**Kick-off: micro analog servo for model aircraft**

Our customer supplies control sets to a large maker of ready-to-fly model aircraft. That maker reopens the price every year, so our customer needs a micro analog hobby servo that starts cheap and can be re-tendered. We plan 100,000 a year. Factory cost should stay below 4 US dollars, lead included. Choose bought parts in common sizes, so that a second source can quote.

**What it must do**
- Run on 4.8 to 6 V from the receiver. Follow the usual 1 to 2 ms pulse, repeated every 20 ms.
- Give 0.245 N m at stall on 6 V. Ordinary steady work is about a third of that.
- Turn 60 degrees in 0.14 s or less, unloaded on 6 V.
- Turn at least 80 degrees each way from centre, and never run past the end of its own position sensing.

**What it must fit**
- Two mounting rails, 24 mm apart and 4 mm thick, open at the side so that servos slide in. Each servo is held by two 2 mm screws 29.2 mm apart.
- Servos stand side by side at 14 mm pitch. Overall length is at most 37 mm.
- At most 23 mm below the top of the rails and 15 mm above it, without the horn.
- Existing horns: 21-tooth micro spline, 4.8 mm across, with a 2 mm self-tapping screw.
- Receiver header: three 0.64 mm square pins at 2.54 mm pitch.

**Other limits**
- At most 14 g without the lead.
- Use at 0 to 45 °C in damp air. It will not be rained on or washed.
- The customer marks its grades by colour. This grade is orange, and the colour must not rub off in handling.

Layout, materials, processes and suppliers are open. Please show me how the output load is carried, and say plainly what happens when a control surface jams.

## Design

## What the numbers ask for

At 0.245 N m, a 10 mm horn arm carries 24.5 N. Steady work is about 0.08 N m.

A motor 10 mm across fits the 14 mm pitch. The common 1012 size gives 1.9 mN m at stall and 20,000 rpm on 6 V. With 81% efficiency, the torque needs at least 0.245 / (0.0019 × 0.81) = 159:1. The speed target is 71.4 rpm, which allows at most 20,000 / 71.4 = 280:1. I aim near 200:1.

Heights below count from the seam between middle case and gear cover. The lugs rest on the rails 2.0 mm above it.

## Fitting 200:1 between two rails

The motor stands at one end and the position sensor at the other, their axes 11.4 mm apart. An idler pin stands between them. Gears alternate between the pin and the sensor's shaft, so two columns hold every gear but the motor's pinion.

| Choice | Taken | Alternative, and why it loses |
|---|---|---|
| Stages | Four | Three need about 5.4:1 each. Even in a 13.8 mm wide body, a wheel of 5.5 mm pitch radius leaves a pinion of 1.02 mm. With seven teeth, that leaves about 0.13 mm over the pin's bore before profile shift |
| Wheels | Moulded PPA, half glass | Metal wheels survive a jam better, but cost more |
| Output support | One ball bearing, plus the sensor's shaft | A second ball bearing needs its own bridge inside the gear room, and more money |
| Middle case | Aluminium | Plastic holds the motor's heat in. Zinc would add about 4 g and bring the servo to 16 g |

The stages are 9:45, 9:38, 10:29 and 7:23, or 201:1 together. The motor then gives 1.9 mN m × 201 × 0.81 = 0.31 N m on 6 V, and about 0.25 N m on 4.8 V. Unloaded speed is 20,000 / 201 = 99 rpm, or 60 degrees in 0.10 s before drag. I rate it at 500 degrees a second, or 0.12 s.

## Teeth that widen toward the output

| Mesh | Module | Wheel face | Tooth force at 0.245 N m |
|---|---|---|---|
| Motor to first gear | 0.2 | 0.7 mm | 1.6 N |
| First to second | 0.25 | 1.05 mm | 6.0 N |
| Second to third | 0.3 | 1.8 mm | 18 N |
| Third to output | 0.4 | 4.4 mm | 0.245 / 0.0046 = 53 N |

Overlapping wheels lie 0.35 mm apart, which covers 0.15 mm of end play and their tilt. The first gear starts 1.9 mm below the seam, so the wide output wheel doesn't push the shaft up. The cover's roof follows this staircase.

The last two meshes carry an estimated 70 MPa at the root at rated torque, still to be tested. When the motor stalls, the notch there sees 88 × 1.45 = 128 MPa, and damp PA6-GF30 breaks at about 110. The first gear's notch sees 53 × 1.45 = 77 MPa, and plain PA6 is good for about 60. All four moulded gears are therefore PPA with 50% glass, which breaks at about 200 MPa damp.

## Holding the output shaft

An MR85 bearing, 5 × 8 × 2 mm, sits under the top of the output boss. Below it, the gear fits over the potentiometer's 1.4 mm hardened shaft. With the horn force at mid-spline and the lower support at the mouth of the potentiometer's brass bush, the horn puts about 24.5 × 15.35 / 11.15 = 34 N on the bearing, and the teeth up to 37 N more.

The gear bottoms on the shaft's tip. A push on the spline therefore goes through the potentiometer into the deck and on to the middle case, not into the gears. From there the cap and the four case screws carry it back up to the cover and its lugs.

The electronics command 90 degrees each way. A nub on the output gear meets shoulders in the cover at 95 degrees, before the potentiometer's 105. At motor stall the nub presses with 0.31 / 0.0046 = 67 N on about 1.15 mm², or 58 MPa. That is too much for PC-ABS, so the cover is PA6-GF30.

## One deck for three axes

A moulded gear deck carries the potentiometer, idler pin and motor, so one tool sets their centres. It drops into a milled seat with 0.04 mm of play a side and stands on four pads. The cover's corner legs enter the same seat and hold it down.

## Heat and colour in the middle case

The motor draws 0.7 A at stall, or 4.2 W. Holding 0.08 N m in pulses takes about a quarter of that, roughly 1.1 W. The can stands 0.2 mm from each side wall, and a bead of glue bridges the gap.

The case is sawn from a hollow extrusion. That alloy takes an orange anodic dye well, while die-casting alloys do not. Only the deck's seat and the ends need machining.

## How each piece is made

| Piece | Material | Process and what it asks |
|---|---|---|
| Middle case | Aluminium 6063-T6 | Extruded, sawn, milled, anodised; constant section, alike either way round |
| Gear cover | PA6-GF30 | Moulded; parting steps up under the lugs |
| Gear deck | PA6-GF30 | Moulded; gated in the thrust floor |
| Bottom cap | PC-ABS | Moulded; 0.5° draft |
| Output, third and second gears | PPA-GF50 | Moulded; gates recessed under the wheels |
| First gear | PPA-GF50 | Moulded; gated over a groove in the deck |
| Pinion | Brass C360 | Drawn pinion rod, drilled and parted |
| Control board | FR4 | Etched, placed, reflowed |
| Insulator, type label, round sticker | PET | Die cut |

I buy the motor, potentiometer, bearing, a 1 × 14 mm needle roller as idler pin, four 1.2 × 20 mm screws, and the lead with its socket.

## Board and lead

The board lies in the cap behind the motor, with a film between them. Motor tabs and potentiometer legs solder straight into it, so no wires run between them. The bridge has four 4 A MOSFETs against 0.7 A. A timer cuts it back when a stall lasts.

The lead leaves at the potentiometer end, because the motor reaches 0.7 mm into the cap at the other. A round rib squeezes the 1.2 mm cores by 0.2 mm against the middle case, whose edges are broken there.

## Assembly and service

1. Press the pinion on the motor and stick on the insulator. Fit pin, potentiometer and motor to the deck, and glue.
2. Lower the deck into the middle case and glue the motor to its side walls. Solder on the board with its lead, and centre the potentiometer with a 1.5 ms pulse.
3. Grease pin and shaft. Drop on the first, second and third gears, greasing the teeth of each gear as it goes on.
4. Press the output gear home with its bearing already on. The outer ring slides in the cover, so the cover goes on without force.
5. Fit the cap, drive four screws from below, stick on the labels and test.

The same four screws open both ends, once the round sticker is peeled off the cap's seam. A pulled output gear should be replaced, as its crush ribs grip fully only once.

## Check against the brief

| Target | Verdict |
|---|---|
| 0.245 N m at stall, 6 V | Designed for it: motor and ratio give 0.31 N m, which puts 88 × 1.45 = 128 MPa on a notch that breaks at about 200; tooth strength to be tested at 0.31 N m |
| Steady work at a third | Tooth stress falls to a third; motor heat to be tested |
| 60° in 0.14 s | 0.12 s rated; to be tested |
| 80° each way, inside the sensor's range | Met: 90° commanded, stops at 95°, track to 105° |
| 4.8 to 6 V and pulse | Designed for it; the chip's package and outputs, and the room and timing of the cut-back, are to be confirmed on the first boards |
| Rails 24 mm apart, screws 29.2 mm | Met: 23.6 mm with the sticker; 2.4 mm holes at 29.2 mm |
| 14 mm pitch, 37 mm length | Met: 12.2 and 33 mm |
| 23 mm below, 15 mm above | Met: 20.2 and 12.7 mm |
| Horn and header | Made to both; fit to be tested |
| 14 g | Met by estimate: 12 g |
| 0 to 45 °C, damp | To be tested; there are no seals |
| Orange that stays | Dyed anodising; rub test to be done |
| Second sources | The bearing is a catalogue part; the lengths of roller and screws, the motor's knurled shaft and the potentiometer's hardened one must be agreed with each source |
| Below 4 dollars | Not costed; plastic wheels, a sawn extrusion and a single ball bearing serve it, but quotes at 100,000 a year for all pieces, lead and assembly must be added up before release |

**When a surface jams**, nothing limits the motor at first: there is no clutch and no current limit. The nominal root stress rises to about 88 MPa, and to some 1.45 times that, or 128 MPa, at the notch. The gears' PPA breaks at about 200 MPa damp. Stall is still for moments only, and a jam can strip a gear, as the running rotor adds its blow. In flight that leaves the model out of control.

A jam that lasts would keep 4.2 W in the case. After 2 s of full drive the board therefore cuts the motor's pulses back to 40%, until the surface follows again, at some cost in parts and board space. That leaves 4.2 × 0.4 = 1.7 W and 0.31 × 0.4 = 0.12 N m on 6 V, or 0.10 N m on 4.8 V. Steady work at 0.08 N m is still held, but a heavier load then pushes the surface back. Tests must show that the motor stands 1.7 W for as long as a jam lasts, that the teeth survive the blow of the running rotor, that the glass spares the brass pinion, and that the stiffer output gear takes its crush ribs and the horn's screw without cracking. If the blow strips teeth, the gear that fails must become metal, and the cost be worked out with it.

Two more points stay open. Play at the horn is an estimated 1.7 degrees; the brief sets no limit, so the customer must say whether that will do. The potentiometer's shaft, doing double duty, bends at an estimated 515 MPa at rated load and 515 × 0.31 / 0.245 = 652 MPa at motor stall, which is why it must be hardened. A hardness that bears this must be agreed with each source.

design.py (build123d, millimetres) builds the pieces and their assembly, and ends with product, the parts list, where each made piece names the folder of its shop programs. Its other words: bodies: what moves as one, the first standing still; joins: how the copies of a body hold; joints: a tree, each at 0 in the pose drawn; stops: copies that meet at the end of a range; couples: gears, screws, belts and cables; cables: drawn only; order: each copy with the way it comes from, and how far; show: about six seconds of the product at work; yearly: how many are made in a year; spec: the ratings, loads, sizes and flows of such a product; drives: what moves each axis; tools: tool points with their payload.

FILE: design.py
"""Micro analog servo: moulded cover, gear deck and cap, extruded aluminium middle case, four spur stages."""
import math

from build123d import *


# The pieces are built with X along the body and Z along the output shaft; heights count from the
# seam between middle case and gear cover.

# Body
LENGTH = 23.5
WIDTH = 12.2
CASE_H = 14.2
CAP_H = 4.0
CORNER_R = 0.5
DRAFT = 0.5
EDGE_BREAK = 0.1
CENTRES = 6.0
OUTPUT_X = -5.7
IDLER_X = OUTPUT_X + CENTRES
MOTOR_X = -OUTPUT_X
SPIGOT_PLAY = 0.04  # a side, of the gear deck and the cover's legs in the middle case

# Gear cover
LUG_SPAN = 33.0
LUG_UNDER = 2.0
LUG_TOP = 4.9
LUG_CORNER_R = 0.7
LUG_HOLE_D = 2.4
LUG_HOLE_PITCH = 29.2
EDGE_R = 0.3
SHOULDER_H = 7.2
RIDGE_H = 8.8
SLOPE_FOOT_X = 11.2
SLOPE_BLEND_R = 6.0
ROOT_R = 0.25
SLOPE = math.degrees(math.atan2(RIDGE_H - LUG_TOP, SLOPE_FOOT_X - OUTPUT_X))
ROOF_WALL = 1.2
BOSS_R = 5.9
BOSS_TOP = 10.9
BOSS_EDGE_R = 0.6
RING_D = 8.4
RING_DEPTH = 0.05
SHAFT_HOLE_D = 5.5
IDLER_BOSS_R = 2.65
IDLER_BOSS_TOP = 9.4
IDLER_ROOM_R = 2.1
PIP_R = 1.25
PIP_TOP = 10.8
PIP_DIMPLE_D = 1.0
ROOM_R = 5.26  # round ends of the gear room
CEILING = 8.1
TRACK_CEILING = 8.8  # over the way of the stop nub
STOP_H = 7.35  # underside of the two stop shoulders, and of the boss that the third gear runs against
STOP_ARC = 35
LEG_REACH = (8.3, 2.6)  # the four legs that enter the middle case lie beyond this X and Y
LEAD_IN = 0.3
RECESS_X = 7.0
RECESS_L = 7.0
RECESS_W = 9.8
RECESS_DEPTH = 0.2

# Middle case
CASE_CHAMFER = 0.3
END_CHAMFER = 0.2  # round the end that the lead crosses
BAY_L = 21.5
BAY_W = 10.4
PAD_W = 4.8  # a pad in the middle of each wall; the gear deck stands on their ends
PAD_T = 0.65
PAD_R = 0.3
CHANNEL_D = 1.4  # the screws pass in the bay's corners
SEAT_L = 21.8  # milled seat of the gear deck and the cover's legs
SEAT_W = 10.5
SEAT_R = 1.25
MOUTH_CHAMFER = 0.2

# Gear deck
DECK_TOP = -2.1
DECK_WALL = 0.8
DECK_UNDER = DECK_TOP - DECK_WALL
THRUST_BOSS = (1.1, 0.2)  # radius and height of the boss under the first gear
GATE_RELIEF = (2.7, 0.25)  # outer radius and depth of the groove round that boss, in which the gear's gate vestige runs
CUP_FLOOR = 1.0  # under the potentiometer
POCKET_PLAY = 0.06  # a side, round the potentiometer and at the motor's flat
WEB_UNDER = -5.5
WEB_W = 2.6  # round the idler pin
FLAT_WALL_W = 6.0  # keeps the motor from turning
WINDOW_L = 1.6  # for the potentiometer's legs
NOSE_HOLE_D = 4.0  # centres the motor
PIN_PRESS = 0.01  # light, as the glass-filled hub would crack; the pin is captive between two blind holes

# Bottom cap
CAP_FLOOR = 1.0
TRAY_L = 21.6
TRAY_W = 10.2
RELIEF = (0.25, 1.0)  # room round the back of the motor, and its depth
NOTCH_DEPTH = 0.8
NOTCH_R = 1.3
LIP_H = 0.8
LIP_WALL = 0.75
LIP_W = 1.3
LIP_PLAY = 0.1  # a side
LEAD_PLAY = 0.1
PINCH = 0.2  # the rib in the lead's notch squeezes the cores by this
PINCH_R = 0.45

# Case screws
SCREW_X = 10.35
SCREW_Y = 4.7
SCREW_D = 1.2
SCREW_L = 20.0
SCREW_PITCH = 0.4
SCREW_THREAD_L = 5.0
SCREW_HEAD_D = 1.9
SCREW_HEAD_H = 0.6
CROSS_RECESS = (1.2, 0.3, 0.4)  # length, width and depth
SCREW_HOLE_D = 1.3
PILOT_D = 1.0
PILOT_DEPTH = 3.2
SCREW_SEAT = -CASE_H - CAP_H + NOTCH_DEPTH
SCREW_PLACES = [(sx * SCREW_X, sy * SCREW_Y) for sx in (-1, 1) for sy in (-1, 1)]

# Gear train, 201 : 1; each stage is (module, pinion, wheel), and each gear (teeth, profile shift, tip radius).
# Teeth, idler pin and potentiometer shaft are greased with plastic-safe silicone grease: 95% a mesh, 81% in all.
# Nominal root stress at 0.245 N m, and at the motor's stall on 6 V, with the bores' play: 70 and 88 MPa in the last
# two meshes, 54 and 68 in the second wheel and 42 and 53 in the first gear (all PPA-GF50, 200 when damp), and more
# at the notch. As in all servos with plastic gears, stall is for moments only, and steady work takes a third of the rating
STAGE_1 = (0.2, (9, 0.35, 1.16), (45, -0.35, 4.63))
STAGE_2 = (0.25, (9, 0.55, 1.48), (38, -0.03, 5.01))
STAGE_3 = (0.3, (10, 0.35, 1.9), (29, 0.18, 4.67))
STAGE_4 = (0.4, (7, 0.15, 1.86), (23, -0.15, 4.87))
PRESSURE_ANGLE = 25
BACKLASH = 0.04  # taken off the wheels
ROOT_CLEARANCE = 0.05
BORE_PLAY = 0.04  # the bores are formed by ground core pins
THRUST_GAP = 0.05  # behind the motor's shaft and the plug's contacts
END_PLAY = 0.15  # of each stack of gears and of the output
FACE_GAP = 0.35  # between overlapping wheels: the end play, the tilt of both on their bores, and 0.05 to spare
BORE_CHAMFER = 0.15
GATE_X = 2.9
GEAR_1_GATE_X = 1.9  # over the deck's groove, and short of the potentiometer
GEAR_2_GATES = 3  # in a ring, so that the melt closes in the web and rises evenly in the thin pinion
GATE_DIMPLE = (0.8, 0.2)  # radius and depth of the recess that hides a wheel's gate
PINION_H = -2.1
PINION_FACE = 2.0
GEAR_1_FACE = 0.7
GEAR_2_FACE = 1.05
GEAR_3_FACE = 1.8
OUTPUT_FACE = 4.4
GEAR_1_H = DECK_TOP + THRUST_BOSS[1]
GEAR_2_H = GEAR_1_H + GEAR_1_FACE + FACE_GAP
GEAR_3_H = GEAR_2_H + GEAR_2_FACE + FACE_GAP
OUTPUT_H = GEAR_3_H + GEAR_3_FACE + FACE_GAP
PIN_D = 1.0
PIN_L = 14.0
PIN_FOOT = -4.6
TIP_ROOM = 0.3  # beyond the tip of the idler pin, and over the step of the potentiometer's shaft

# Moulded seats are a little loose, and grip with ribs that the steel crushes
SEAT_PLAY = 0.02  # a side
CRUSH = 0.05
RIB_R = 0.2
RIBS = 6

# Output gear
COMMANDED = 90  # each way from the centre
TRAVEL = 95  # to the stops, inside the potentiometer's 105
NUB_ARC = 30
NUB_R = 5.08
NUB_ROOT_R = 3.1
NUB_TOP = 8.55
SHAFT_D = 5.0
COLLAR_TOP = 11.6
SPLINE_D = 4.8  # 21-tooth micro servo spline
SPLINE_ROOT_D = 4.3
SPLINE_TEETH = 21
SPLINE_TOP = 14.7
SPLINE_CHAMFER = 0.4
HORN_HOLE_D = 1.6  # pilot for the 2 mm horn screw
HORN_HOLE_DEPTH = 4.8
CORING = (1.9, 2.9, 2.6)  # inner radius, outer radius and depth of the groove under the wheel
OUTPUT_GATE = (3.6, 0.5)  # place and radius of the gate's dimple, across from the nub so that the melt closes there

# Ball bearing MR85, open
BEARING_D = 8.0
BEARING_W = 2.0
BEARING_INNER_D = 5.9
BEARING_RACE_D = 7.2
BEARING_H = 7.95
BEARING_PLAY = 0.02  # of the outer ring in the cover

# Motor, size 1012
CAN_D = 10.0
CAN_FLATS = 8.0
CAN_CORNER_R = 1.6
MOTOR_L = 12.0
MOTOR_SHAFT_D = 0.8
KNURL = (0.88, 10)  # diameter and grooves of the shaft's straight knurl
NOSE_H = 0.7
NOSE_PLAY = 0.04
REAR_WALL = 0.5  # behind the shafts of motor and potentiometer
TAB_Y = 3.4
TAB_W = 0.7
TAB_T = 0.2
TAB_FOOT = (1.8, 1.4)  # insulated feet that stand on the board

# Potentiometer
POT_D = 8.0
POT_FLATS = 6.8
POT_CORNER_R = 1.0
POT_H = 3.8
POT_FACE = -2.2
POT_SHAFT_D = 1.4  # hardened; as the output's lower bearing it takes 515 MPa of bending at the rated load
POT_SHAFT_FLAT = 1.1  # thickness left at the flat
POT_SHAFT_TOP = 8.6
POT_FLAT_L = 2.5
POT_COLLAR_D = 2.2
LEG_X = -3.1
LEG_PITCH = 2.0
LEG_D = 0.5

# Control board
BOARD_L = 19.2
BOARD_W = 9.2
BOARD_T = 0.8
BOARD_CORNER = 3.0
BOARD_SETBACK = 1.0  # cut off the end where the lead comes in
BOARD_FACE = -15.8  # the side toward the cap
LEG_HOLE_D = 0.7
TAB_HOLE_D = 0.9
LEAD_HOLE_D = 0.6
LEAD_HOLE_X = -7.0
LEAD_HOLE_PITCH = 1.3
TAIL = 0.7  # legs and tabs stand this far through the board

# Films
FILM_T = 0.1
LABEL_L = 6.0
LABEL_W = 9.2
STICKER_D = 7.2
STICKER_H = -13.2
INSULATOR_L = 6.0
INSULATOR_W = 4.0

# Lead and plug: three-way socket for 0.64 mm pins at 2.54 mm pitch
CORE_D = 1.2
PLUG_PITCH = 2.54
PLUG_L = 14.0
PLUG_T = 2.5
PLUG_NOSE_W = 7.7
PLUG_GRIP_W = 8.3
PLUG_GRIP_L = 5.0
CAVITY_W = 1.9
CAVITY_FRONT = 0.8
PIN_HOLE = 0.8
WINDOW_FRONT = 3.4
FINGER_TIP = 5.3
FINGER_ROOT = 8.1
FINGER_W = 1.4
RIB_DROP = 0.2
CONTACT_W = 1.7
CONTACT_T = 0.2
CONTACT_L = 12.0
CONTACT_SEAM = 0.1
PLUG_AT = (31.2, -6.4, 0)
PLUG_TURN = 1.5

ON_BASE = (Align.CENTER, Align.CENTER, Align.MIN)
HANGING = (Align.CENTER, Align.CENTER, Align.MAX)


def polar(radius, degrees):
    return radius * math.cos(math.radians(degrees)), radius * math.sin(math.radians(degrees))


def level(height):
    return Plane.XY.offset(height)


def roof_height(x):
    """Height of the cover's long slope."""
    return LUG_TOP + (SLOPE_FOOT_X - x) * math.tan(math.radians(SLOPE))


def toothed(module, gear, root, backlash, first_tooth):
    """Involute spur gear outline with full round roots, one tooth centred at the angle first_tooth."""
    teeth, shift, tip = gear
    alpha = math.radians(PRESSURE_ANGLE)
    base = module * teeth / 2 * math.cos(alpha)
    foot = max(base, root + 0.4 * module)
    thickness = module * (math.pi / 2 + 2 * shift * math.tan(alpha)) - backlash

    def half_angle(radius):
        roll = math.acos(min(base / radius, 1))
        return math.degrees(thickness / (module * teeth) + math.tan(alpha) - alpha - math.tan(roll) + roll)

    radii = [foot + (tip - foot) * k / 4 for k in range(5)]
    pitch = 360 / teeth
    rising = [polar(r, first_tooth - half_angle(r)) for r in radii]
    falling = [polar(r, first_tooth + half_angle(r)) for r in reversed(radii)]
    with BuildLine() as tooth:
        Spline(rising)
        RadiusArc(rising[-1], falling[0], -tip)
        Spline(falling)
        ThreePointArc(falling[-1], polar(root, first_tooth + pitch / 2), polar(foot, first_tooth + pitch - half_angle(foot)))
    with BuildSketch() as outline:
        make_face([edge.rotate(Axis.Z, k * pitch) for k in range(teeth) for edge in tooth.edges()])
    return outline.sketch


def pinion_outline(stage, toward, centres=CENTRES):
    """The pinion of a stage, a tooth pointing at its wheel."""
    module, pinion, (_, _, wheel_tip) = stage
    return toothed(module, pinion, centres - wheel_tip - ROOT_CLEARANCE, 0, toward)


def wheel_outline(stage, toward, centres=CENTRES):
    """The wheel of a stage, a gap facing its pinion."""
    module, (_, _, pinion_tip), wheel = stage
    return toothed(module, wheel, centres - pinion_tip - ROOT_CLEARANCE, BACKLASH, toward + 180 / wheel[0])


def sector(inner, outer, middle, arc):
    """Part of a ring."""
    ends = (middle - arc / 2, middle + arc / 2)
    with BuildSketch() as outline:
        with BuildLine():
            for radius in (inner, outer):
                ThreePointArc(polar(radius, ends[0]), polar(radius, middle), polar(radius, ends[1]))
            for angle in ends:
                Line(polar(inner, angle), polar(outer, angle))
        make_face()
    return outline.sketch


def room_outline():
    """The gear room, its round ends about the output and motor axes."""
    with BuildSketch() as outline:
        SlotCenterToCenter(MOTOR_X - OUTPUT_X, 2 * ROOM_R)
    return outline.sketch


def seat_outline(grown=0):
    """The milled seat in the middle case, grown or shrunk all round."""
    with BuildSketch() as outline:
        RectangleRounded(SEAT_L + 2 * grown, SEAT_W + 2 * grown, SEAT_R + grown)
    return outline.sketch


def flatted(diameter, flats, corner):
    """A circle with two flats: the motor and the potentiometer."""
    with BuildSketch() as outline:
        Circle(diameter / 2)
        Rectangle(flats, 2 * diameter, mode=Mode.INTERSECT)
        fillet(outline.vertices().filter_by(lambda v: abs(v.Y) > 1), corner)
    return outline.sketch


def potentiometer_outline(grown=0):
    return flatted(POT_D + 2 * grown, POT_FLATS + 2 * grown, POT_CORNER_R + grown)


def shaft_flat_outline(play=0):
    """Section of the potentiometer's shaft at its flat."""
    with BuildSketch() as outline:
        Circle(POT_SHAFT_D / 2 + play)
        with Locations((POT_SHAFT_FLAT - POT_SHAFT_D / 2 + play, 0)):
            Rectangle(POT_SHAFT_D, 2 * POT_SHAFT_D, align=(Align.MIN, Align.CENTER), mode=Mode.SUBTRACT)
    return outline.sketch


def under_roof(drop):
    """All that lies more than drop below the cover's two slopes."""
    with BuildPart() as wedge:
        with BuildSketch(Plane.XZ):
            Polygon((-LENGTH / 2, -1), (LENGTH / 2, -1), (LENGTH / 2, roof_height(LENGTH / 2) - drop),
                    (OUTPUT_X, RIDGE_H - drop), (-LENGTH / 2, SHOULDER_H - drop), align=None)
        extrude(amount=WIDTH, both=True)
    return wedge.part


def cover_skin():
    """The gear cover as one solid, before it is hollowed."""
    end, tip = LENGTH / 2, LUG_SPAN / 2
    with BuildPart() as skin:
        # Side view: skirt, lugs and the two slopes
        with BuildSketch(Plane.XZ) as side:
            Polygon((-end, 0), (end, 0), (end, LUG_UNDER), (tip, LUG_UNDER), (tip, LUG_TOP), (SLOPE_FOOT_X, LUG_TOP),
                    (OUTPUT_X, RIDGE_H), (-end, SHOULDER_H), (-end, LUG_TOP), (-tip, LUG_TOP), (-tip, LUG_UNDER),
                    (-end, LUG_UNDER), align=None)
            fillet(side.vertices().filter_by(lambda v: abs(v.X - SLOPE_FOOT_X) < 0.01), SLOPE_BLEND_R)
        extrude(amount=WIDTH, both=True)
        with BuildSketch():
            RectangleRounded(LUG_SPAN, WIDTH, LUG_CORNER_R)
        extrude(amount=BOSS_TOP, taper=DRAFT, mode=Mode.INTERSECT)
        uprights = skin.edges().filter_by(lambda e: abs(abs(e.center().X) - end) < 0.01 and abs(e.center().Y) > ROOM_R)
        fillet(uprights, CORNER_R)
        tops = skin.faces().filter_by(lambda f: f.normal_at().Z > 0.5)
        rim = [e for f in tops for e in f.edges()
               if (abs(e.center().Y) > ROOM_R or abs(e.center().X) > end + 1 or abs(e.center().Z - SHOULDER_H) < 0.01)
               and not (abs(e.center().X + end) < CORNER_R and e.center().Z < LUG_TOP + 0.01)]
        fillet(rim, EDGE_R)

        # Output boss, idler boss and the pip over the idler pin
        for x, radius, top, edge in ((OUTPUT_X, BOSS_R, BOSS_TOP, BOSS_EDGE_R),
                                     (IDLER_X, IDLER_BOSS_R, IDLER_BOSS_TOP, CORNER_R),
                                     (IDLER_X, PIP_R, PIP_TOP, CORNER_R)):
            add(Pos(x, 0, LUG_TOP) * rounded_post(radius, top - LUG_TOP, edge))
        slope = skin.faces().filter_by(Plane.XY.rotated((0, SLOPE, 0))).sort_by(SortBy.AREA)[-1]
        fillet(slope.edges().filter_by(lambda e: e.geom_type != GeomType.LINE and abs(e.center().Y) < IDLER_BOSS_R), ROOT_R)
        with Locations((OUTPUT_X, 0, BOSS_TOP)):
            Cylinder(RING_D / 2, RING_DEPTH, align=HANGING, mode=Mode.SUBTRACT)
        with Locations((IDLER_X, 0, PIP_TOP)):
            Cylinder(PIP_DIMPLE_D / 2, RING_DEPTH, align=HANGING, mode=Mode.SUBTRACT)

        # Recess for the type label
        with BuildSketch():
            with Locations((RECESS_X, 0)):
                RectangleRounded(RECESS_L, RECESS_W, CORNER_R)
        recess = extrude(amount=RIDGE_H, mode=Mode.PRIVATE)
        add(recess - under_roof(RECESS_DEPTH), mode=Mode.SUBTRACT)
    return skin.part


def rounded_post(radius, height, edge):
    """A drafted round boss with a rounded rim; radius is that at its top."""
    with BuildPart() as post:
        Cone(radius + height * math.tan(math.radians(DRAFT)), radius, height, align=ON_BASE, rotation=(0, 0, 20))
        fillet(post.edges().group_by(Axis.Z)[-1], edge)
    return post.part


def cover_room():
    """The gear room inside the cover, with the bearing seat and the stop shoulders"""
    swept = 2 * TRAVEL + NUB_ARC
    stop_middle = 180 - (swept + STOP_ARC) / 2
    seat_r, seat_floor = (BEARING_D + BEARING_PLAY) / 2, BEARING_H + BEARING_W + END_PLAY
    lead_in = Cone(seat_r + BORE_CHAMFER, seat_r - BORE_CHAMFER, 2 * BORE_CHAMFER, align=ON_BASE)
    with BuildPart() as barrel:
        # Round the output: as high as the nub's track, less the lower ceiling and the shoulders that end the track
        with BuildSketch():
            Circle(ROOM_R)
        extrude(amount=TRACK_CEILING, taper=DRAFT)
        add(Pos(0, 0, TRACK_CEILING) * lead_in)
        lower_ceiling = level(CEILING) * sector(seat_r - LEAD_IN, BOSS_R, 0, 360 - swept)
        extrude(lower_ceiling, BEARING_W, dir=(0, 0, 1), mode=Mode.SUBTRACT)
        add(Pos(0, 0, CEILING) * lead_in)
        for side in (-1, 1):
            shoulder = level(STOP_H) * sector(seat_r - LEAD_IN, BOSS_R, side * stop_middle, STOP_ARC)
            extrude(shoulder, BEARING_W, dir=(0, 0, 1), mode=Mode.SUBTRACT)

        # Bearing seat, and a relief over the inner ring
        with Locations((0, 0, STOP_H)):
            add(lead_in)
            Cylinder(seat_r, seat_floor - STOP_H, align=ON_BASE)
        with Locations((0, 0, seat_floor)):
            Cylinder(BEARING_INNER_D / 2 + LEAD_IN, EDGE_BREAK, align=ON_BASE)

    with BuildPart() as room:
        extrude(room_outline(), RIDGE_H, taper=DRAFT)
        add(under_roof(ROOF_WALL), mode=Mode.INTERSECT)
        add(Pos(OUTPUT_X, 0) * barrel.part)
        with BuildSketch(level(LUG_TOP)):
            with Locations((IDLER_X, 0)):
                Circle(IDLER_ROOM_R)
        extrude(amount=CEILING - LUG_TOP, taper=DRAFT)

        # Boss and seat for the tip of the idler pin
        with Locations((IDLER_X, 0, STOP_H)):
            Cylinder(PIP_R, CEILING - STOP_H, align=ON_BASE, mode=Mode.SUBTRACT)
            Cylinder((PIN_D + SEAT_PLAY) / 2, PIN_FOOT + PIN_L + TIP_ROOM - STOP_H, align=ON_BASE)
            Cone(PIN_D / 2 + MOUTH_CHAMFER, PIN_D / 2 - MOUTH_CHAMFER, 2 * MOUTH_CHAMFER, align=ON_BASE)
    return room.part


def cover_legs():
    """Four corner legs that centre the cover in the middle case and hold the gear deck down"""
    with BuildPart() as legs:
        extrude(seat_outline(-SPIGOT_PLAY), -DECK_TOP, dir=(0, 0, -1))
        chamfer(legs.edges().group_by(Axis.Z)[0], MOUTH_CHAMFER)
        with BuildSketch():
            add(room_outline())
            Rectangle(2 * LEG_REACH[0], WIDTH)
            Rectangle(LENGTH, 2 * LEG_REACH[1])
            with Locations(SCREW_PLACES):
                Circle(CHANNEL_D / 2)
        extrude(amount=DECK_TOP, mode=Mode.SUBTRACT)
    return legs.part


def make_gear_cover():
    with BuildPart() as cover:
        add(cover_skin())
        add(cover_room(), mode=Mode.SUBTRACT)
        add(cover_legs())
        with Locations((OUTPUT_X, 0, CEILING)):
            Cylinder(SHAFT_HOLE_D / 2, BOSS_TOP, align=ON_BASE, mode=Mode.SUBTRACT)
        with GridLocations(LUG_HOLE_PITCH, 0, 2, 1):
            Cylinder(LUG_HOLE_D / 2, LUG_TOP, align=ON_BASE, mode=Mode.SUBTRACT)
        with Locations(SCREW_PLACES):
            Cylinder(PILOT_D / 2, PILOT_DEPTH, align=ON_BASE, mode=Mode.SUBTRACT)
    return cover.part


def case_section():
    """Section of the hollow extrusion that the middle case is cut from; it is alike either way round."""
    with BuildSketch() as bay:
        Rectangle(BAY_L, BAY_W)
        with Locations(SCREW_PLACES):
            Circle(CHANNEL_D / 2)
        with GridLocations(BAY_L, 0, 2, 1):
            RectangleRounded(2 * PAD_T, PAD_W, PAD_R, mode=Mode.SUBTRACT)
        with GridLocations(0, BAY_W, 1, 2):
            RectangleRounded(PAD_W, 2 * PAD_T, PAD_R, mode=Mode.SUBTRACT)
    with BuildSketch() as section:
        Rectangle(LENGTH, WIDTH)
        chamfer(section.vertices(), CASE_CHAMFER)
        add(bay.sketch, mode=Mode.SUBTRACT)
    return section.sketch


def make_middle_case():
    with BuildPart() as case:
        extrude(case_section(), CASE_H, dir=(0, 0, -1))

        # Cap end: the lead crosses a flat land with both edges broken
        chamfer(case.faces().sort_by(Axis.Z)[0].outer_wire().edges(), END_CHAMFER)
        with BuildSketch(Plane.XZ):
            with Locations((0, -CASE_H)):
                Trapezoid(BAY_L - 2 * (PAD_T - LEAD_IN), LEAD_IN, 45, align=(Align.CENTER, Align.MIN))
        extrude(amount=PAD_W / 2, both=True, mode=Mode.SUBTRACT)

        # Seat for the gear deck and the cover's legs, with its lead-in
        extrude(seat_outline(), -DECK_UNDER, dir=(0, 0, -1), mode=Mode.SUBTRACT)
        extrude(seat_outline(MOUTH_CHAMFER), -MOUTH_CHAMFER, taper=45, mode=Mode.SUBTRACT)
    return case.part


def make_gear_deck():
    """Carries the three axes, and stands on the pads of the middle case; built at its height there"""
    pot_back = POT_FACE - POT_H
    motor_flat = MOTOR_X - CAN_FLATS / 2 - POCKET_PLAY
    cup_flat = OUTPUT_X + POT_FLATS / 2 + POCKET_PLAY
    rib_x, rib_y = POT_FLATS / 2 - CRUSH + RIB_R, POT_D / 2 - CRUSH + RIB_R
    with BuildPart() as deck:
        with BuildSketch(level(DECK_UNDER)):
            add(seat_outline(-SPIGOT_PLAY))
            with Locations(SCREW_PLACES):
                Circle(CHANNEL_D / 2, mode=Mode.SUBTRACT)
        extrude(amount=DECK_WALL)

        # Cup for the potentiometer, web for the idler pin, and the wall at the motor's flat
        with BuildSketch(level(DECK_UNDER)):
            with Locations((OUTPUT_X, 0)):
                add(potentiometer_outline(POCKET_PLAY + DECK_WALL))
        extrude(amount=pot_back - CUP_FLOOR - DECK_UNDER, taper=DRAFT)
        with BuildSketch(level(DECK_UNDER)):
            with Locations((motor_flat, 0)):
                Rectangle(motor_flat - cup_flat, WEB_W, align=(Align.MAX, Align.CENTER))
                Rectangle(DECK_WALL, FLAT_WALL_W, align=(Align.MAX, Align.CENTER))
        extrude(amount=WEB_UNDER - DECK_UNDER)

        # Groove that clears the vestige of the first gear's gate
        relief_r, relief_depth = GATE_RELIEF
        with BuildSketch(level(DECK_TOP)):
            with Locations((IDLER_X, 0)):
                Circle(relief_r)
                Circle(THRUST_BOSS[0], mode=Mode.SUBTRACT)
        extrude(amount=-relief_depth, mode=Mode.SUBTRACT)

        # Window for the potentiometer's legs
        with BuildSketch(level(DECK_TOP)):
            with Locations((LEG_X - WINDOW_L / 2 + LEG_D, 0)):
                RectangleRounded(WINDOW_L, 2 * (LEG_PITCH + LEG_D), LEG_D)
        extrude(amount=pot_back - CUP_FLOOR - DECK_TOP, mode=Mode.SUBTRACT)

        # The potentiometer goes in from above, between crush ribs, onto a floor that takes the thrust of the output
        with BuildSketch(level(pot_back)):
            with Locations((OUTPUT_X, 0)):
                add(potentiometer_outline(POCKET_PLAY))
        extrude(amount=DECK_TOP - pot_back, taper=-DRAFT, mode=Mode.SUBTRACT)
        with Locations((OUTPUT_X, 0, pot_back)):
            with GridLocations(2 * rib_x, POT_D / 3, 2, 2):
                Cylinder(RIB_R, POT_H - 2 * LEAD_IN, align=ON_BASE)
            with GridLocations(0, 2 * rib_y, 1, 2):
                Cylinder(RIB_R, POT_H - 2 * LEAD_IN, align=ON_BASE)
        with BuildSketch(level(DECK_TOP)):
            with Locations((OUTPUT_X, 0)):
                add(potentiometer_outline(POCKET_PLAY + LEAD_IN))
        extrude(amount=-LEAD_IN, taper=45, mode=Mode.SUBTRACT)

        # Seats of the idler pin and the motor's nose
        with Locations((IDLER_X, 0, DECK_TOP)):
            Cylinder(*THRUST_BOSS, align=ON_BASE)
        with Locations((IDLER_X, 0, GEAR_1_H)):
            CounterSinkHole((PIN_D - PIN_PRESS) / 2, PIN_D / 2 + EDGE_BREAK, GEAR_1_H - PIN_FOOT, 90)
        with Locations(Location((MOTOR_X, 0, DECK_UNDER), (180, 0, 0))):
            CounterSinkHole(NOSE_HOLE_D / 2, NOSE_HOLE_D / 2 + EDGE_BREAK, DECK_WALL, 90)
    return deck.part


def make_bottom_cap():
    """Built with its rim on Z = 0."""
    with BuildPart() as cap:
        with BuildSketch():
            RectangleRounded(LENGTH, WIDTH, CORNER_R)
        extrude(amount=-CAP_H, taper=DRAFT)
        fillet(cap.edges().group_by(Axis.Z)[0], EDGE_R)

        # Corner notches for the screw heads
        with BuildSketch(level(-CAP_H)):
            with Locations([(x + math.copysign(NOTCH_R, x), y + math.copysign(NOTCH_R, y)) for x, y in SCREW_PLACES]):
                RectangleRounded(4 * NOTCH_R, 4 * NOTCH_R, NOTCH_R)
        extrude(amount=NOTCH_DEPTH, mode=Mode.SUBTRACT)

        # The tray for the board, and four lips that enter the bay beside its end pads
        with BuildSketch():
            SlotOverall(TRAY_L, TRAY_W)
        extrude(amount=CAP_FLOOR - CAP_H, taper=DRAFT, mode=Mode.SUBTRACT)
        fillet(cap.edges().filter_by_position(Axis.Z, CAP_FLOOR - CAP_H - 0.01, CAP_FLOOR - CAP_H + 0.01), EDGE_R)
        relief, relief_depth = RELIEF
        with BuildSketch():
            with Locations((MOTOR_X, 0)):
                add(flatted(CAN_D + 2 * relief, CAN_FLATS + 2 * relief, CAN_CORNER_R + relief))
        extrude(amount=-relief_depth, mode=Mode.SUBTRACT)
        with BuildSketch() as lips:
            with GridLocations(BAY_L - 2 * LIP_PLAY - LIP_WALL, PAD_W + 2 * LIP_PLAY + LIP_W, 2, 2):
                Rectangle(LIP_WALL, LIP_W)
        extrude(amount=LIP_H)
        chamfer(cap.edges().group_by(Axis.Z)[-1], MOUTH_CHAMFER)
        extrude(lips.sketch, CAP_H - CAP_FLOOR, dir=(0, 0, -1))

        # Notch for the lead, with a round rib that pinches it against the middle case's land
        wall_middle = -(TRAY_L + LENGTH) / 4
        with BuildSketch(Plane.XZ):
            with Locations((wall_middle, 0)):
                Rectangle(2 * CORE_D, CORE_D, align=(Align.CENTER, Align.MAX))
            with Locations((wall_middle, PINCH - CORE_D - PINCH_R)):
                Circle(PINCH_R, mode=Mode.SUBTRACT)
        extrude(amount=(3 * CORE_D + LEAD_PLAY) / 2, both=True, mode=Mode.SUBTRACT)
        with Locations(SCREW_PLACES):
            Hole(SCREW_HOLE_D / 2)
    return cap.part


def make_pinion():
    """Pressed on the knurl of the motor's shaft"""
    with BuildPart() as pinion:
        extrude(pinion_outline(STAGE_1, 180, MOTOR_X - IDLER_X), PINION_FACE)
        with Locations(Rot(180, 0, 0)):
            CounterSinkHole(MOTOR_SHAFT_D / 2, MOTOR_SHAFT_D / 2 + CRUSH, counter_sink_angle=90)
    return pinion.part


def compound_gear(wheel, face, pinion, height, shaft_d, gates=1, gate_x=GATE_X):
    """A wheel on Z = 0 with the next stage's pinion on top, free on its shaft"""
    with BuildPart() as gear:
        extrude(wheel, face)
        extrude(level(face) * pinion, height - face)
        bore_r = (shaft_d + BORE_PLAY) / 2
        with Locations(Rot(180, 0, 0)):
            CounterSinkHole(bore_r, bore_r + BORE_CHAMFER, counter_sink_angle=90)
        with PolarLocations(gate_x, gates):
            Cylinder(*GATE_DIMPLE, align=ON_BASE, mode=Mode.SUBTRACT)
    return gear.part


def make_first_gear():
    return compound_gear(wheel_outline(STAGE_1, 0, MOTOR_X - IDLER_X), GEAR_1_FACE, pinion_outline(STAGE_2, 180),
                         GEAR_3_H - GEAR_1_H, PIN_D, gate_x=GEAR_1_GATE_X)


def make_second_gear():
    return compound_gear(wheel_outline(STAGE_2, 0), GEAR_2_FACE, pinion_outline(STAGE_3, 0),
                         OUTPUT_H - GEAR_2_H - END_PLAY, POT_SHAFT_D, GEAR_2_GATES)


def make_third_gear():
    return compound_gear(wheel_outline(STAGE_3, 180), GEAR_3_FACE, pinion_outline(STAGE_4, 180),
                         STOP_H - GEAR_3_H - END_PLAY, PIN_D)


def make_output_gear():
    """Built at its height in the case."""
    wheel_top = OUTPUT_H + OUTPUT_FACE
    groove_inner, groove_outer, groove_depth = CORING
    gate_x, gate_r = OUTPUT_GATE
    with BuildPart() as gear:
        # Wheel with the stop nub, which rises beside the bearing, and the shoulder for the inner ring
        extrude(level(OUTPUT_H) * wheel_outline(STAGE_4, 0), OUTPUT_FACE)
        extrude(level(OUTPUT_H) * sector(NUB_ROOT_R, NUB_R, 180, NUB_ARC), NUB_TOP - OUTPUT_H, dir=(0, 0, 1))
        with Locations((0, 0, BEARING_H - END_PLAY)):
            Cylinder(BEARING_D / 2 + EDGE_BREAK, BEARING_W, align=ON_BASE, mode=Mode.SUBTRACT)
        with Locations((0, 0, wheel_top)):
            Cylinder(BEARING_INNER_D / 2 - 0.05, BEARING_H - wheel_top, align=ON_BASE)

        # Journal with crush ribs for the bearing, and the spline
        with Locations((0, 0, BEARING_H)):
            Cylinder(SHAFT_D / 2 - SEAT_PLAY, COLLAR_TOP - BEARING_H, align=ON_BASE)
            with PolarLocations(SHAFT_D / 2 + CRUSH - RIB_R, RIBS, 180 / RIBS):
                Cylinder(RIB_R, BEARING_W - 2 * LEAD_IN, align=ON_BASE)
        chamfer(gear.edges().group_by(Axis.Z)[-1], CRUSH)
        with BuildSketch(level(COLLAR_TOP)):
            pitch = 360 / SPLINE_TEETH
            flanks = ((SPLINE_ROOT_D, -0.42), (SPLINE_D, -0.1), (SPLINE_D, 0.1), (SPLINE_ROOT_D, 0.42))
            Polygon([polar(d / 2, (k + share) * pitch) for k in range(SPLINE_TEETH) for d, share in flanks], align=None)
        extrude(amount=SPLINE_TOP - COLLAR_TOP)
        with BuildSketch(Plane.XZ):
            with Locations((SPLINE_D / 2 - SPLINE_CHAMFER, SPLINE_TOP)):
                Polygon((0, 0), (1, -1), (1, 0), align=None)
        revolve(axis=Axis.Z, mode=Mode.SUBTRACT)
        with Locations((0, 0, SPLINE_TOP)):
            Hole(HORN_HOLE_D / 2, HORN_HOLE_DEPTH)

        # Socket for the potentiometer: round where it carries the gear, then a flat whose two ribs take up the play.
        # It bottoms on the shaft's tip, which sets the second gear's end play and takes a push on the spline
        with Locations((0, 0, OUTPUT_H)):
            Cylinder(POT_SHAFT_D / 2 + SEAT_PLAY, POT_SHAFT_TOP - POT_FLAT_L + TIP_ROOM - OUTPUT_H, align=ON_BASE, mode=Mode.SUBTRACT)
        with BuildSketch(level(OUTPUT_H)):
            add(shaft_flat_outline(SEAT_PLAY))
            with Locations((POT_SHAFT_FLAT - POT_SHAFT_D / 2 - CRUSH + RIB_R, 0)), GridLocations(0, 3 * RIB_R, 1, 2):
                Circle(RIB_R, mode=Mode.SUBTRACT)
        extrude(amount=POT_SHAFT_TOP - OUTPUT_H, mode=Mode.SUBTRACT)
        chamfer(gear.faces().sort_by(Axis.Z)[0].inner_wires()[0].edges(), BORE_CHAMFER)

        # The coring round the hub, and the gate's dimple
        with BuildSketch(level(OUTPUT_H)):
            Circle(groove_outer)
            Circle(groove_inner, mode=Mode.SUBTRACT)
        extrude(amount=groove_depth, taper=2, mode=Mode.SUBTRACT)
        fillet(gear.edges().filter_by_position(Axis.Z, OUTPUT_H + groove_depth - 0.01, OUTPUT_H + groove_depth + 0.01)
               .filter_by(GeomType.CIRCLE), EDGE_R)
        with Locations((gate_x, 0, OUTPUT_H)):
            Cylinder(gate_r, GATE_DIMPLE[1], align=ON_BASE, mode=Mode.SUBTRACT)
    return gear.part


def board_outline():
    with BuildSketch() as outline:
        Rectangle(BOARD_L, BOARD_W)
        chamfer(outline.vertices(), BOARD_CORNER)
        with Locations((-BOARD_L / 2, 0)):
            Rectangle(2 * BOARD_SETBACK, BOARD_W, mode=Mode.SUBTRACT)
    return outline.sketch


def make_control_board():
    """Chip side up; it lies in the servo with that side toward the cap"""
    with BuildPart() as board:
        extrude(board_outline(), BOARD_T)
        with Locations((LEG_X, 0)), GridLocations(0, LEG_PITCH, 1, 3):
            Hole(LEG_HOLE_D / 2)
        with Locations((MOTOR_X, 0)), GridLocations(0, 2 * TAB_Y, 1, 2):
            Hole(TAB_HOLE_D / 2)
        with Locations((LEAD_HOLE_X, 0)), GridLocations(0, LEAD_HOLE_PITCH, 1, 3):
            Hole(LEAD_HOLE_D / 2)
    return board.part


def make_type_label():
    with BuildPart() as label:
        with BuildSketch():
            RectangleRounded(LABEL_L, LABEL_W, CORNER_R)
        extrude(amount=FILM_T)
    return label.part


def make_round_sticker():
    with BuildPart() as sticker:
        Cylinder(STICKER_D / 2, FILM_T, align=ON_BASE)
    return sticker.part


def make_insulator():
    """Film between the motor's rear bearing and the board"""
    with BuildPart() as film:
        with BuildSketch():
            RectangleRounded(INSULATOR_L, INSULATOR_W, CORNER_R)
        extrude(amount=FILM_T)
    return film.part


def make_motor_can():
    """Front face on Z = 0"""
    board_back = BOARD_FACE + BOARD_T - DECK_UNDER
    with BuildPart() as can:
        extrude(flatted(CAN_D, CAN_FLATS, CAN_CORNER_R), MOTOR_L, dir=(0, 0, -1))
        chamfer(can.edges().group_by(Axis.Z)[-1], LEAD_IN)
        Cylinder((NOSE_HOLE_D - NOSE_PLAY) / 2, NOSE_H, align=ON_BASE)
        chamfer(can.edges().group_by(Axis.Z)[-1], MOUTH_CHAMFER)
        with Locations((0, 0, -MOTOR_L)), GridLocations(0, 2 * TAB_Y, 1, 2):
            Box(*TAB_FOOT, -MOTOR_L - board_back, align=HANGING)
            Box(TAB_W, TAB_T, -MOTOR_L - board_back + BOARD_T + TAIL, align=HANGING)
        Hole((MOTOR_SHAFT_D + NOSE_PLAY) / 2, MOTOR_L - REAR_WALL)
    return can.part


def make_motor_shaft():
    """Built about the can's front face; its knurled end is flush with the pinion"""
    tip = PINION_H + PINION_FACE - DECK_UNDER
    knurl_d, grooves = KNURL
    with BuildPart() as shaft:
        with Locations((0, 0, tip)):
            Cylinder(MOTOR_SHAFT_D / 2, tip + MOTOR_L - REAR_WALL - THRUST_GAP, align=HANGING)
        chamfer(shaft.edges().filter_by(GeomType.CIRCLE), EDGE_BREAK)
        with BuildSketch(level(tip - LEAD_IN)):
            Circle(knurl_d / 2)
            with PolarLocations(knurl_d / 2, grooves):
                RegularPolygon(EDGE_BREAK, 4, mode=Mode.SUBTRACT)
        extrude(amount=2 * LEAD_IN - PINION_FACE)
    return shaft.part


def make_potentiometer_body():
    """Front face on Z = 0, drawn as one with its brass bush"""
    with BuildPart() as body:
        extrude(potentiometer_outline(), POT_H, dir=(0, 0, -1))
        chamfer(body.edges().group_by(Axis.Z)[0], MOUTH_CHAMFER)
        with Locations((LEG_X - OUTPUT_X, 0, -POT_H)), GridLocations(0, LEG_PITCH, 1, 3):
            Cylinder(LEG_D / 2, POT_FACE - POT_H - BOARD_FACE + TAIL, align=HANGING)
        Hole((POT_COLLAR_D + NOSE_PLAY) / 2, POT_H - REAR_WALL)
    return body.part


def make_potentiometer_shaft():
    """Built about the body's front face; its foot stands on the rear wall, and the second gear on its collar"""
    collar_top = GEAR_2_H - POT_FACE
    flat_foot = POT_SHAFT_TOP - POT_FLAT_L - POT_FACE
    with BuildPart() as shaft:
        with Locations((0, 0, collar_top)):
            Cylinder(POT_COLLAR_D / 2, collar_top + POT_H - REAR_WALL, align=HANGING)
        Cylinder(POT_SHAFT_D / 2, flat_foot, align=ON_BASE)
        extrude(level(flat_foot) * shaft_flat_outline(), POT_FLAT_L)
        chamfer(shaft.edges().group_by(Axis.Z)[-1], EDGE_BREAK)
    return shaft.part


def make_bearing_inner():
    """MR85, 5 x 8 x 2"""
    with BuildPart() as ring:
        Cylinder(BEARING_INNER_D / 2, BEARING_W, align=ON_BASE)
        Hole(SHAFT_D / 2)
        chamfer(ring.edges().filter_by(GeomType.CIRCLE).group_by(SortBy.RADIUS)[0], EDGE_BREAK)
    return ring.part


def make_bearing_outer():
    """MR85's outer ring, drawn as one with its balls and cage"""
    with BuildPart() as ring:
        Cylinder(BEARING_D / 2, BEARING_W, align=ON_BASE)
        chamfer(ring.edges().filter_by(GeomType.CIRCLE), EDGE_BREAK)
        Hole(BEARING_INNER_D / 2 + SEAT_PLAY)
        with Locations((0, 0, 0), (0, 0, BEARING_W)):
            Cylinder(BEARING_RACE_D / 2, LEAD_IN, mode=Mode.SUBTRACT)
    return ring.part


def make_idler_pin():
    """The first and third gear run on it"""
    with BuildPart() as pin:
        Cylinder(PIN_D / 2, PIN_L, align=ON_BASE)
        chamfer(pin.edges().filter_by(GeomType.CIRCLE), EDGE_BREAK)
    return pin.part


def make_case_screw():
    with BuildPart() as screw:
        Cylinder(SCREW_HEAD_D / 2, SCREW_HEAD_H, align=ON_BASE)
        fillet(screw.edges().group_by(Axis.Z)[-1], EDGE_R)
        with Locations((0, 0, SCREW_HEAD_H)), PolarLocations(0, 2, angular_range=180):
            Box(*CROSS_RECESS, align=HANGING, mode=Mode.SUBTRACT)
        Cylinder(SCREW_D / 2, SCREW_L, align=HANGING)
        chamfer(screw.edges().group_by(Axis.Z)[0], BORE_CHAMFER)
    return screw.part


def make_plug_housing():
    """Nose on Y = 0, lying on Z = 0."""
    from_front = (Align.CENTER, Align.MIN, Align.CENTER)
    roof = (PLUG_T + CAVITY_W) / 2
    with BuildPart() as housing:
        with BuildSketch():
            Rectangle(PLUG_NOSE_W, PLUG_L, align=(Align.CENTER, Align.MIN))
            with Locations((0, PLUG_L)):
                Rectangle(PLUG_GRIP_W, PLUG_GRIP_L, align=(Align.CENTER, Align.MAX))
        extrude(amount=PLUG_T)
        fillet(housing.edges().filter_by(Axis.Z).group_by(Axis.Y)[0], 0.2)
        for x in (-PLUG_PITCH, 0, PLUG_PITCH):
            # Contact cavity, and the pin hole with its lead-in
            with Locations((x, CAVITY_FRONT, PLUG_T / 2)):
                Box(CAVITY_W, PLUG_L, CAVITY_W, align=from_front, mode=Mode.SUBTRACT)
            with BuildSketch(Plane.XZ):
                with Locations((x, PLUG_T / 2)):
                    Rectangle(PIN_HOLE + 0.3, PIN_HOLE + 0.3)
            with BuildSketch(Plane.XZ.offset(-CAVITY_FRONT)):
                with Locations((x, PLUG_T / 2)):
                    Rectangle(PIN_HOLE, PIN_HOLE)
            loft(mode=Mode.SUBTRACT)

            # Window, and the latch finger that drops behind the contact's box
            with Locations((x, WINDOW_FRONT, PLUG_T)):
                Box(CAVITY_W, FINGER_ROOT - WINDOW_FRONT, PLUG_T, align=from_front, mode=Mode.SUBTRACT)
            with BuildSketch(Plane.YZ.offset(x)):
                Polygon((FINGER_TIP, roof - 0.45), (FINGER_TIP + 1.2, roof), (FINGER_ROOT, roof),
                        (FINGER_ROOT, PLUG_T), (FINGER_TIP, PLUG_T - 0.1), align=None)
            extrude(amount=FINGER_W / 2, both=True)

        # The two ribs between the fingers lie lower
        with Locations((0, FINGER_TIP, PLUG_T)), GridLocations(PLUG_PITCH, 0, 2, 1):
            Box(PLUG_PITCH - FINGER_W, FINGER_ROOT - FINGER_TIP, 2 * RIB_DROP, align=from_front, mode=Mode.SUBTRACT)
    return housing.part


def make_socket_contact():
    """Folded box for the pin, and the barrels crimped on core and sleeve; its axis is Y."""
    from_front = (Align.CENTER, Align.MIN, Align.CENTER)
    box_l = FINGER_TIP - CAVITY_FRONT - THRUST_GAP
    with BuildPart() as contact:
        Box(CONTACT_W, box_l, CONTACT_W, align=from_front)
        fillet(contact.edges().filter_by(Axis.Y), EDGE_R)
        Box(CONTACT_W - 2 * CONTACT_T, box_l, CONTACT_W - 2 * CONTACT_T, align=from_front, mode=Mode.SUBTRACT)
        with Locations((0, 0, CONTACT_W / 2)):
            Box(CONTACT_SEAM, box_l, CONTACT_W, align=from_front, mode=Mode.SUBTRACT)
        with Locations((0, 0, (CONTACT_T - CONTACT_W) / 2)):
            Box(PIN_HOLE, CONTACT_L, CONTACT_T, align=from_front)
        for start, length in ((FINGER_ROOT - 1, 2.0), (CONTACT_L - 1.5, 1.5)):
            with BuildSketch(Plane.XZ.offset(-start)):
                Circle(CONTACT_W / 2 - 0.02)
                Circle(CORE_D / 2 + 0.01, mode=Mode.SUBTRACT)
            extrude(amount=-length)
    return contact.part


def point(x, y, height):
    return [x, -height, WIDTH / 2 + y]


def seat(x=0, y=0, height=0):
    return Location(point(x, y, height), (90, 0, 0))


def seat_inverted(x=0, y=0, height=0):
    return Location(point(x, y, height), (-90, 0, 0))

PLUG = Location(PLUG_AT, (0, 0, PLUG_TURN))

if __name__ == "__main__":
    screw, contact = make_case_screw(), make_socket_contact()
    assembly = Compound(children=[
        seat() * make_middle_case(),  # Middle case-1
        seat() * make_gear_cover(),  # Gear cover-1
        seat() * make_gear_deck(),  # Gear deck-1
        seat(height=-CASE_H) * make_bottom_cap(),  # Bottom cap-1
        seat(OUTPUT_X) * make_output_gear(),  # Output gear-1
        seat(IDLER_X, 0, GEAR_3_H) * make_third_gear(),  # Third gear-1
        seat(OUTPUT_X, 0, GEAR_2_H) * make_second_gear(),  # Second gear-1
        seat(IDLER_X, 0, GEAR_1_H) * make_first_gear(),  # First gear-1
        seat(MOTOR_X, 0, PINION_H) * make_pinion(),  # Pinion-1
        seat(IDLER_X, 0, PIN_FOOT) * make_idler_pin(),  # Idler pin-1
        seat(OUTPUT_X, 0, BEARING_H) * make_bearing_inner(),  # Bearing inner ring-1
        seat(OUTPUT_X, 0, BEARING_H) * make_bearing_outer(),  # Bearing outer ring-1
        seat(MOTOR_X, 0, DECK_UNDER) * make_motor_can(),  # Motor can-1
        seat(MOTOR_X, 0, DECK_UNDER) * make_motor_shaft(),  # Motor shaft-1
        seat(OUTPUT_X, 0, POT_FACE) * make_potentiometer_body(),  # Potentiometer body-1
        seat(OUTPUT_X, 0, POT_FACE) * make_potentiometer_shaft(),  # Potentiometer shaft-1
        seat_inverted(0, 0, BOARD_FACE + BOARD_T) * make_control_board(),  # Control board-1
        seat_inverted(MOTOR_X, 0, DECK_UNDER - MOTOR_L) * make_insulator(),  # Insulator-1
        *[seat_inverted(x, y, SCREW_SEAT) * screw for x, y in SCREW_PLACES],  # Case screw
        seat(RECESS_X, 0, roof_height(RECESS_X) - RECESS_DEPTH) * Rot(0, SLOPE, 0) * make_type_label(),  # Type label-1
        seat(LENGTH / 2, 0, STICKER_H) * Rot(0, 90, 0) * make_round_sticker(),  # Round sticker-1
        PLUG * make_plug_housing(),  # Plug housing-1
        *[PLUG * Pos(k * PLUG_PITCH, CAVITY_FRONT, PLUG_T / 2) * contact for k in (-1, 0, 1)],  # Socket contact
    ])

UP, DOWN = [0, -1, 0], [0, 1, 0]  # toward the spline, toward the cap


def lead_core(k):
    """Way of one core from its hole in the board to its contact; k is -1 for black, 0 for red and 1 for white."""
    def along(centre, heading, roll, pitch=CORE_D):
        way = Vector(heading).normalized()
        right = way.cross(Vector(0, 0, 1)).normalized()
        across = right * math.cos(math.radians(roll)) - right.cross(way) * math.sin(math.radians(roll))
        return ["case", [round(v, 2) for v in Vector(centre) + across * (k * pitch)], [round(v, 3) for v in way]]

    notch, on_board = -CASE_H - CORE_D / 2, BOARD_FACE + BOARD_T + CORE_D / 2
    into_plug = (*polar(1, PLUG_TURN - 90), 0)
    in_plug = lambda y: (PLUG * Pos(0, y, PLUG_T / 2)).position
    return [
        along(point(LEAD_HOLE_X, 0, on_board), (-1, 0, 0), 90, LEAD_HOLE_PITCH),
        along(point(BOARD_SETBACK - BOARD_L / 2 + LEAD_IN, 0, on_board), (-1, 0, 0), 90),
        along(point(-BAY_L / 2, 0, notch), (-1, 0, 0), 90),
        along(point(-LENGTH / 2 + 0.2, 0, notch), (-1, 0.05, -0.05), 90),
        along((-15.4, 19, 4.7), (-0.1, 1, -0.2), 80),
        along((-16.9, 26.4, 3.6), (-0.3, 1, -0.13), 35),
        along((-21.5, 39.7, 2.2), (-0.33, 1, -0.09), 10),
        along((-27.7, 59.5, 1), (-0.27, 1, -0.04), 0),
        along((-29.8, 72, 0.8), (-0.05, 1, 0), 0),
        along((2, 100, 1.9), (1, 0, 0), 90),  # the loop
        along((33.6, 70, 0.8), (0, -1, 0), 180),
        along((31.6, 43, 0.8), (-0.1, -1, 0), 180),
        along((30.2, 24.6, 1.2), (0, -1, 0), 180, 1.3),
        along(in_plug(PLUG_L + 0.5), into_plug, 180, PLUG_PITCH),
        along(in_plug(FINGER_ROOT + 0.5), into_plug, 180, PLUG_PITCH),
    ]


def gear_hinge(name, x):
    return {"name": name, "type": "hinge", "on": "case", "moves": name, "at": point(x, 0, 0), "axis": UP}


def mesh(follows, drive, stage, pinion, wheel):
    _, (pinion_teeth, *_), (wheel_teeth, *_) = stage
    return {"follows": follows, "drive": drive, "ratio": -wheel_teeth / pinion_teeth, "between": [pinion, wheel]}


MOTOR = "brushed DC micro motor 1012, 6 V, 20000 rpm, 1.9 mN m and 0.7 A at stall, shaft 0.8 with knurled end"
POTENTIOMETER = "servo potentiometer 5k linear, carbon track, 210 deg, brass bush, hardened steel shaft 1.4 with flat"
BEARING = "miniature ball bearing MR85, open, 5 x 8 x 2"
SOCKET = "servo lead socket, 3-way, 2.54 mm pitch, 3 A, with crimp contacts"
SCREWS = [f"Case screw-{n}" for n in range(1, 5)]
CONTACTS = [f"Socket contact-{n}" for n in range(1, 4)]

product = {
    "name": "Micro analog servo with aluminium middle case",
    "yearly": 100000,
    "pieces": {
        "Middle case": {"folder": "middle_case", "material": "aluminium 6063-T6", "finish": "#d9830f anodised aluminium"},
        "Gear cover": {"folder": "gear_cover", "material": "PA6-GF30", "finish": "black plastic"},
        "Gear deck": {"folder": "gear_deck", "material": "PA6-GF30", "finish": "black plastic"},
        "Bottom cap": {"folder": "bottom_cap", "material": "PC-ABS", "finish": "black plastic"},
        "Output gear": {"folder": "output_gear", "material": "PPA-GF50", "finish": "black plastic"},
        "Third gear": {"folder": "third_gear", "material": "PPA-GF50", "finish": "white plastic"},
        "Second gear": {"folder": "second_gear", "material": "PPA-GF50", "finish": "white plastic"},
        "First gear": {"folder": "first_gear", "material": "PPA-GF50", "finish": "white plastic"},
        "Pinion": {"folder": "pinion", "material": "brass C360", "finish": "brass"},
        "Control board": {"folder": "control_board", "material": "FR4", "finish": "green plastic"},
        "Insulator": {"folder": "insulator", "material": "PET", "finish": "#d8b23a plastic"},
        "Type label": {"folder": "type_label", "material": "PET", "finish": "#d4d4d4 plastic"},
        "Round sticker": {"folder": "round_sticker", "material": "PET", "finish": "#17b468 plastic"},
        "Idler pin": {"bought": "needle roller 1 x 14, hardened and ground", "material": "bearing steel 100Cr6",
                      "finish": "steel", "grams": 0.09},
        "Bearing inner ring": {"bought": BEARING, "material": "bearing steel 100Cr6", "finish": "steel", "grams": 0.09},
        "Bearing outer ring": {"bought": BEARING, "material": "bearing steel 100Cr6", "finish": "steel", "grams": 0.17},
        "Motor can": {"bought": MOTOR, "material": "steel, nickel plated", "finish": "nickel", "grams": 2.9},
        "Motor shaft": {"bought": MOTOR, "material": "stainless steel 420", "finish": "steel", "grams": 0.06},
        "Potentiometer body": {"bought": POTENTIOMETER, "material": "PBT-GF30", "finish": "#6fae4a plastic", "grams": 0.4},
        "Potentiometer shaft": {"bought": POTENTIOMETER, "material": "stainless steel 420", "finish": "steel", "grams": 0.26},
        "Case screw": {"bought": "thread-forming micro screw 1.2 x 20, pan head, cross recess", "material": "steel",
                       "finish": "blackened steel", "grams": 0.18,
                       "threads": [{"male": True, "d": SCREW_D, "pitch": -SCREW_PITCH,
                                    "from": [0, 0, SCREW_THREAD_L - SCREW_L], "to": [0, 0, -SCREW_L]}]},
        "Plug housing": {"bought": SOCKET, "material": "PA6", "finish": "black plastic", "grams": 0.17},
        "Socket contact": {"bought": SOCKET, "material": "phosphor bronze", "finish": "gold", "grams": 0.06},
    },
    "bodies": {
        "case": ["Middle case-1"],
        "output": ["Output gear-1", "Bearing inner ring-1", "Potentiometer shaft-1"],
        "third gear": ["Third gear-1"],
        "second gear": ["Second gear-1"],
        "first gear": ["First gear-1"],
        "rotor": ["Motor shaft-1", "Pinion-1"],
    },
    "joins": [
        ["Pinion-1", "Motor shaft-1", "press"],  # on the shaft's knurl
        ["Idler pin-1", "Gear deck-1", "press"],
        ["Motor can-1", "Gear deck-1", "glue"],
        ["Motor can-1", "Middle case-1", "glue"],  # a bead each side, which leads the motor's heat into the aluminium
        ["Potentiometer body-1", "Gear deck-1", "glue"],
        ["Control board-1", "Motor can-1", "solder"],  # SAC305, as is every joint on the board
        ["Control board-1", "Potentiometer body-1", "solder"],
        ["Insulator-1", "Motor can-1", "glue"],
        # These two grip on crush ribs; the bearing's outer ring slides in the cover, which goes on without force
        ["Bearing inner ring-1", "Output gear-1", "press"],
        ["Potentiometer shaft-1", "Output gear-1", "press"],
        ["Type label-1", "Gear cover-1", "glue"],
        ["Round sticker-1", "Middle case-1", "glue"],
        ["Round sticker-1", "Bottom cap-1", "glue"],
    ],
    "joints": [
        {**gear_hinge("output", OUTPUT_X), "range": [-TRAVEL, TRAVEL]},
        gear_hinge("third gear", IDLER_X),
        gear_hinge("second gear", OUTPUT_X),  # it spins on the potentiometer's shaft, which turns with the output
        gear_hinge("first gear", IDLER_X),
        gear_hinge("rotor", MOTOR_X),
    ],
    "stops": [{"joint": "output", "at": end, "between": ["Output gear-1", "Gear cover-1"]} for end in (-TRAVEL, TRAVEL)],
    "couples": [
        mesh("third gear", "output", STAGE_4, "Third gear-1", "Output gear-1"),
        mesh("second gear", "third gear", STAGE_3, "Second gear-1", "Third gear-1"),
        mesh("first gear", "second gear", STAGE_2, "First gear-1", "Second gear-1"),
        mesh("rotor", "first gear", STAGE_1, "Pinion-1", "First gear-1"),
    ],
    # Through 201 : 1, greased, at 81% the motor gives 0.25 N m and 475 deg/s on 4.8 V, 0.31 N m and 595 deg/s on 6 V.
    "drives": [{"joint": "output", "by": ["Motor can-1", "Motor shaft-1"], "rated": 0.226, "peak": 0.245, "speed": 500, "brake": False}],
    "tools": [{"on": "Output gear-1", "at": point(OUTPUT_X, 0, SPLINE_TOP), "payload_kg": 2.5}],
    # Supply: one rail, 4.8 to 6 V from the receiver, 0.75 A at stall, through the plug and the red and black cores
    # (28 AWG) to plated holes in the board; the white core brings the command pulse to the servo chip.
    # Motor: its two tabs are soldered into the board, at the middle of a bridge of four 4 A MOSFETs.
    # After 2 s of full drive a timer cuts the bridge back to 40%, until the output follows again.
    # Potentiometer: its three legs are soldered into the board and fed by the chip's regulator.
    # There is no brake and no stop button: without pulses or supply the bridge is off.
    # The lead is one flat ribbon, drawn as its three cores; the cap's rib squeezes it where it leaves
    "cables": [{"d": CORE_D, "finish": finish, "through": lead_core(k)}
               for k, finish in ((-1, "black plastic"), (0, "#e8352a plastic"), (1, "white plastic"))],
    "order": [
        {"put": ["Middle case-1"]},
        {"group": "deck", "steps": [
            {"put": ["Gear deck-1"]},
            {"put": ["Idler pin-1"], "from": UP, "travel": 15},
            {"put": ["Potentiometer body-1", "Potentiometer shaft-1"], "from": UP, "travel": 28},
            {"group": "motor", "steps": [
                {"put": ["Motor can-1", "Motor shaft-1"]},
                {"put": ["Pinion-1"], "from": UP, "travel": 5},
                {"put": ["Insulator-1"], "from": DOWN, "travel": 5}]},
            {"put": ["@motor"], "from": DOWN, "travel": 20}]},
        {"put": ["@deck"], "from": UP, "travel": 20},
        {"put": ["Control board-1"], "from": DOWN, "travel": 6},  # with the lead soldered in; a 1.5 ms pulse then finds the centre
        {"put": ["First gear-1"], "from": UP, "travel": 14},  # pin and shaft are greased first, and the teeth of each gear as it goes on
        {"put": ["Second gear-1"], "from": UP, "travel": 12},
        {"put": ["Third gear-1"], "from": UP, "travel": 12},
        {"group": "output", "steps": [
            {"put": ["Output gear-1"]},
            {"put": ["Bearing inner ring-1", "Bearing outer ring-1"], "from": UP, "travel": 10}]},
        {"put": ["@output"], "from": UP, "travel": 10},  # pressed home on the tip of the potentiometer's shaft
        {"put": ["Gear cover-1"], "from": UP, "travel": 18},
        {"put": ["Bottom cap-1"], "from": DOWN, "travel": 6},
        {"put": SCREWS, "from": DOWN, "travel": 23},
        {"put": ["Type label-1"], "from": UP, "travel": 12},
        {"put": ["Round sticker-1"], "from": [1, 0, 0], "travel": 8},
        {"put": ["Plug housing-1", *CONTACTS], "from": [0, 0, 1], "travel": 15},  # it comes crimped on the lead
    ],
    "show": [
        {"move": {"output": 60}, "seconds": 1},
        {"move": {"output": -60}, "seconds": 1.5},
        {"move": {"output": COMMANDED}, "seconds": 1.5},
        {"move": {"output": -COMMANDED}, "seconds": 1.5},
        {"move": {"output": 0}, "seconds": 1},
    ],
    "spec": {"grams": 12, "volts": 6, "loads": [{"joint": "output", "newton_metres": 0.245}]},
}
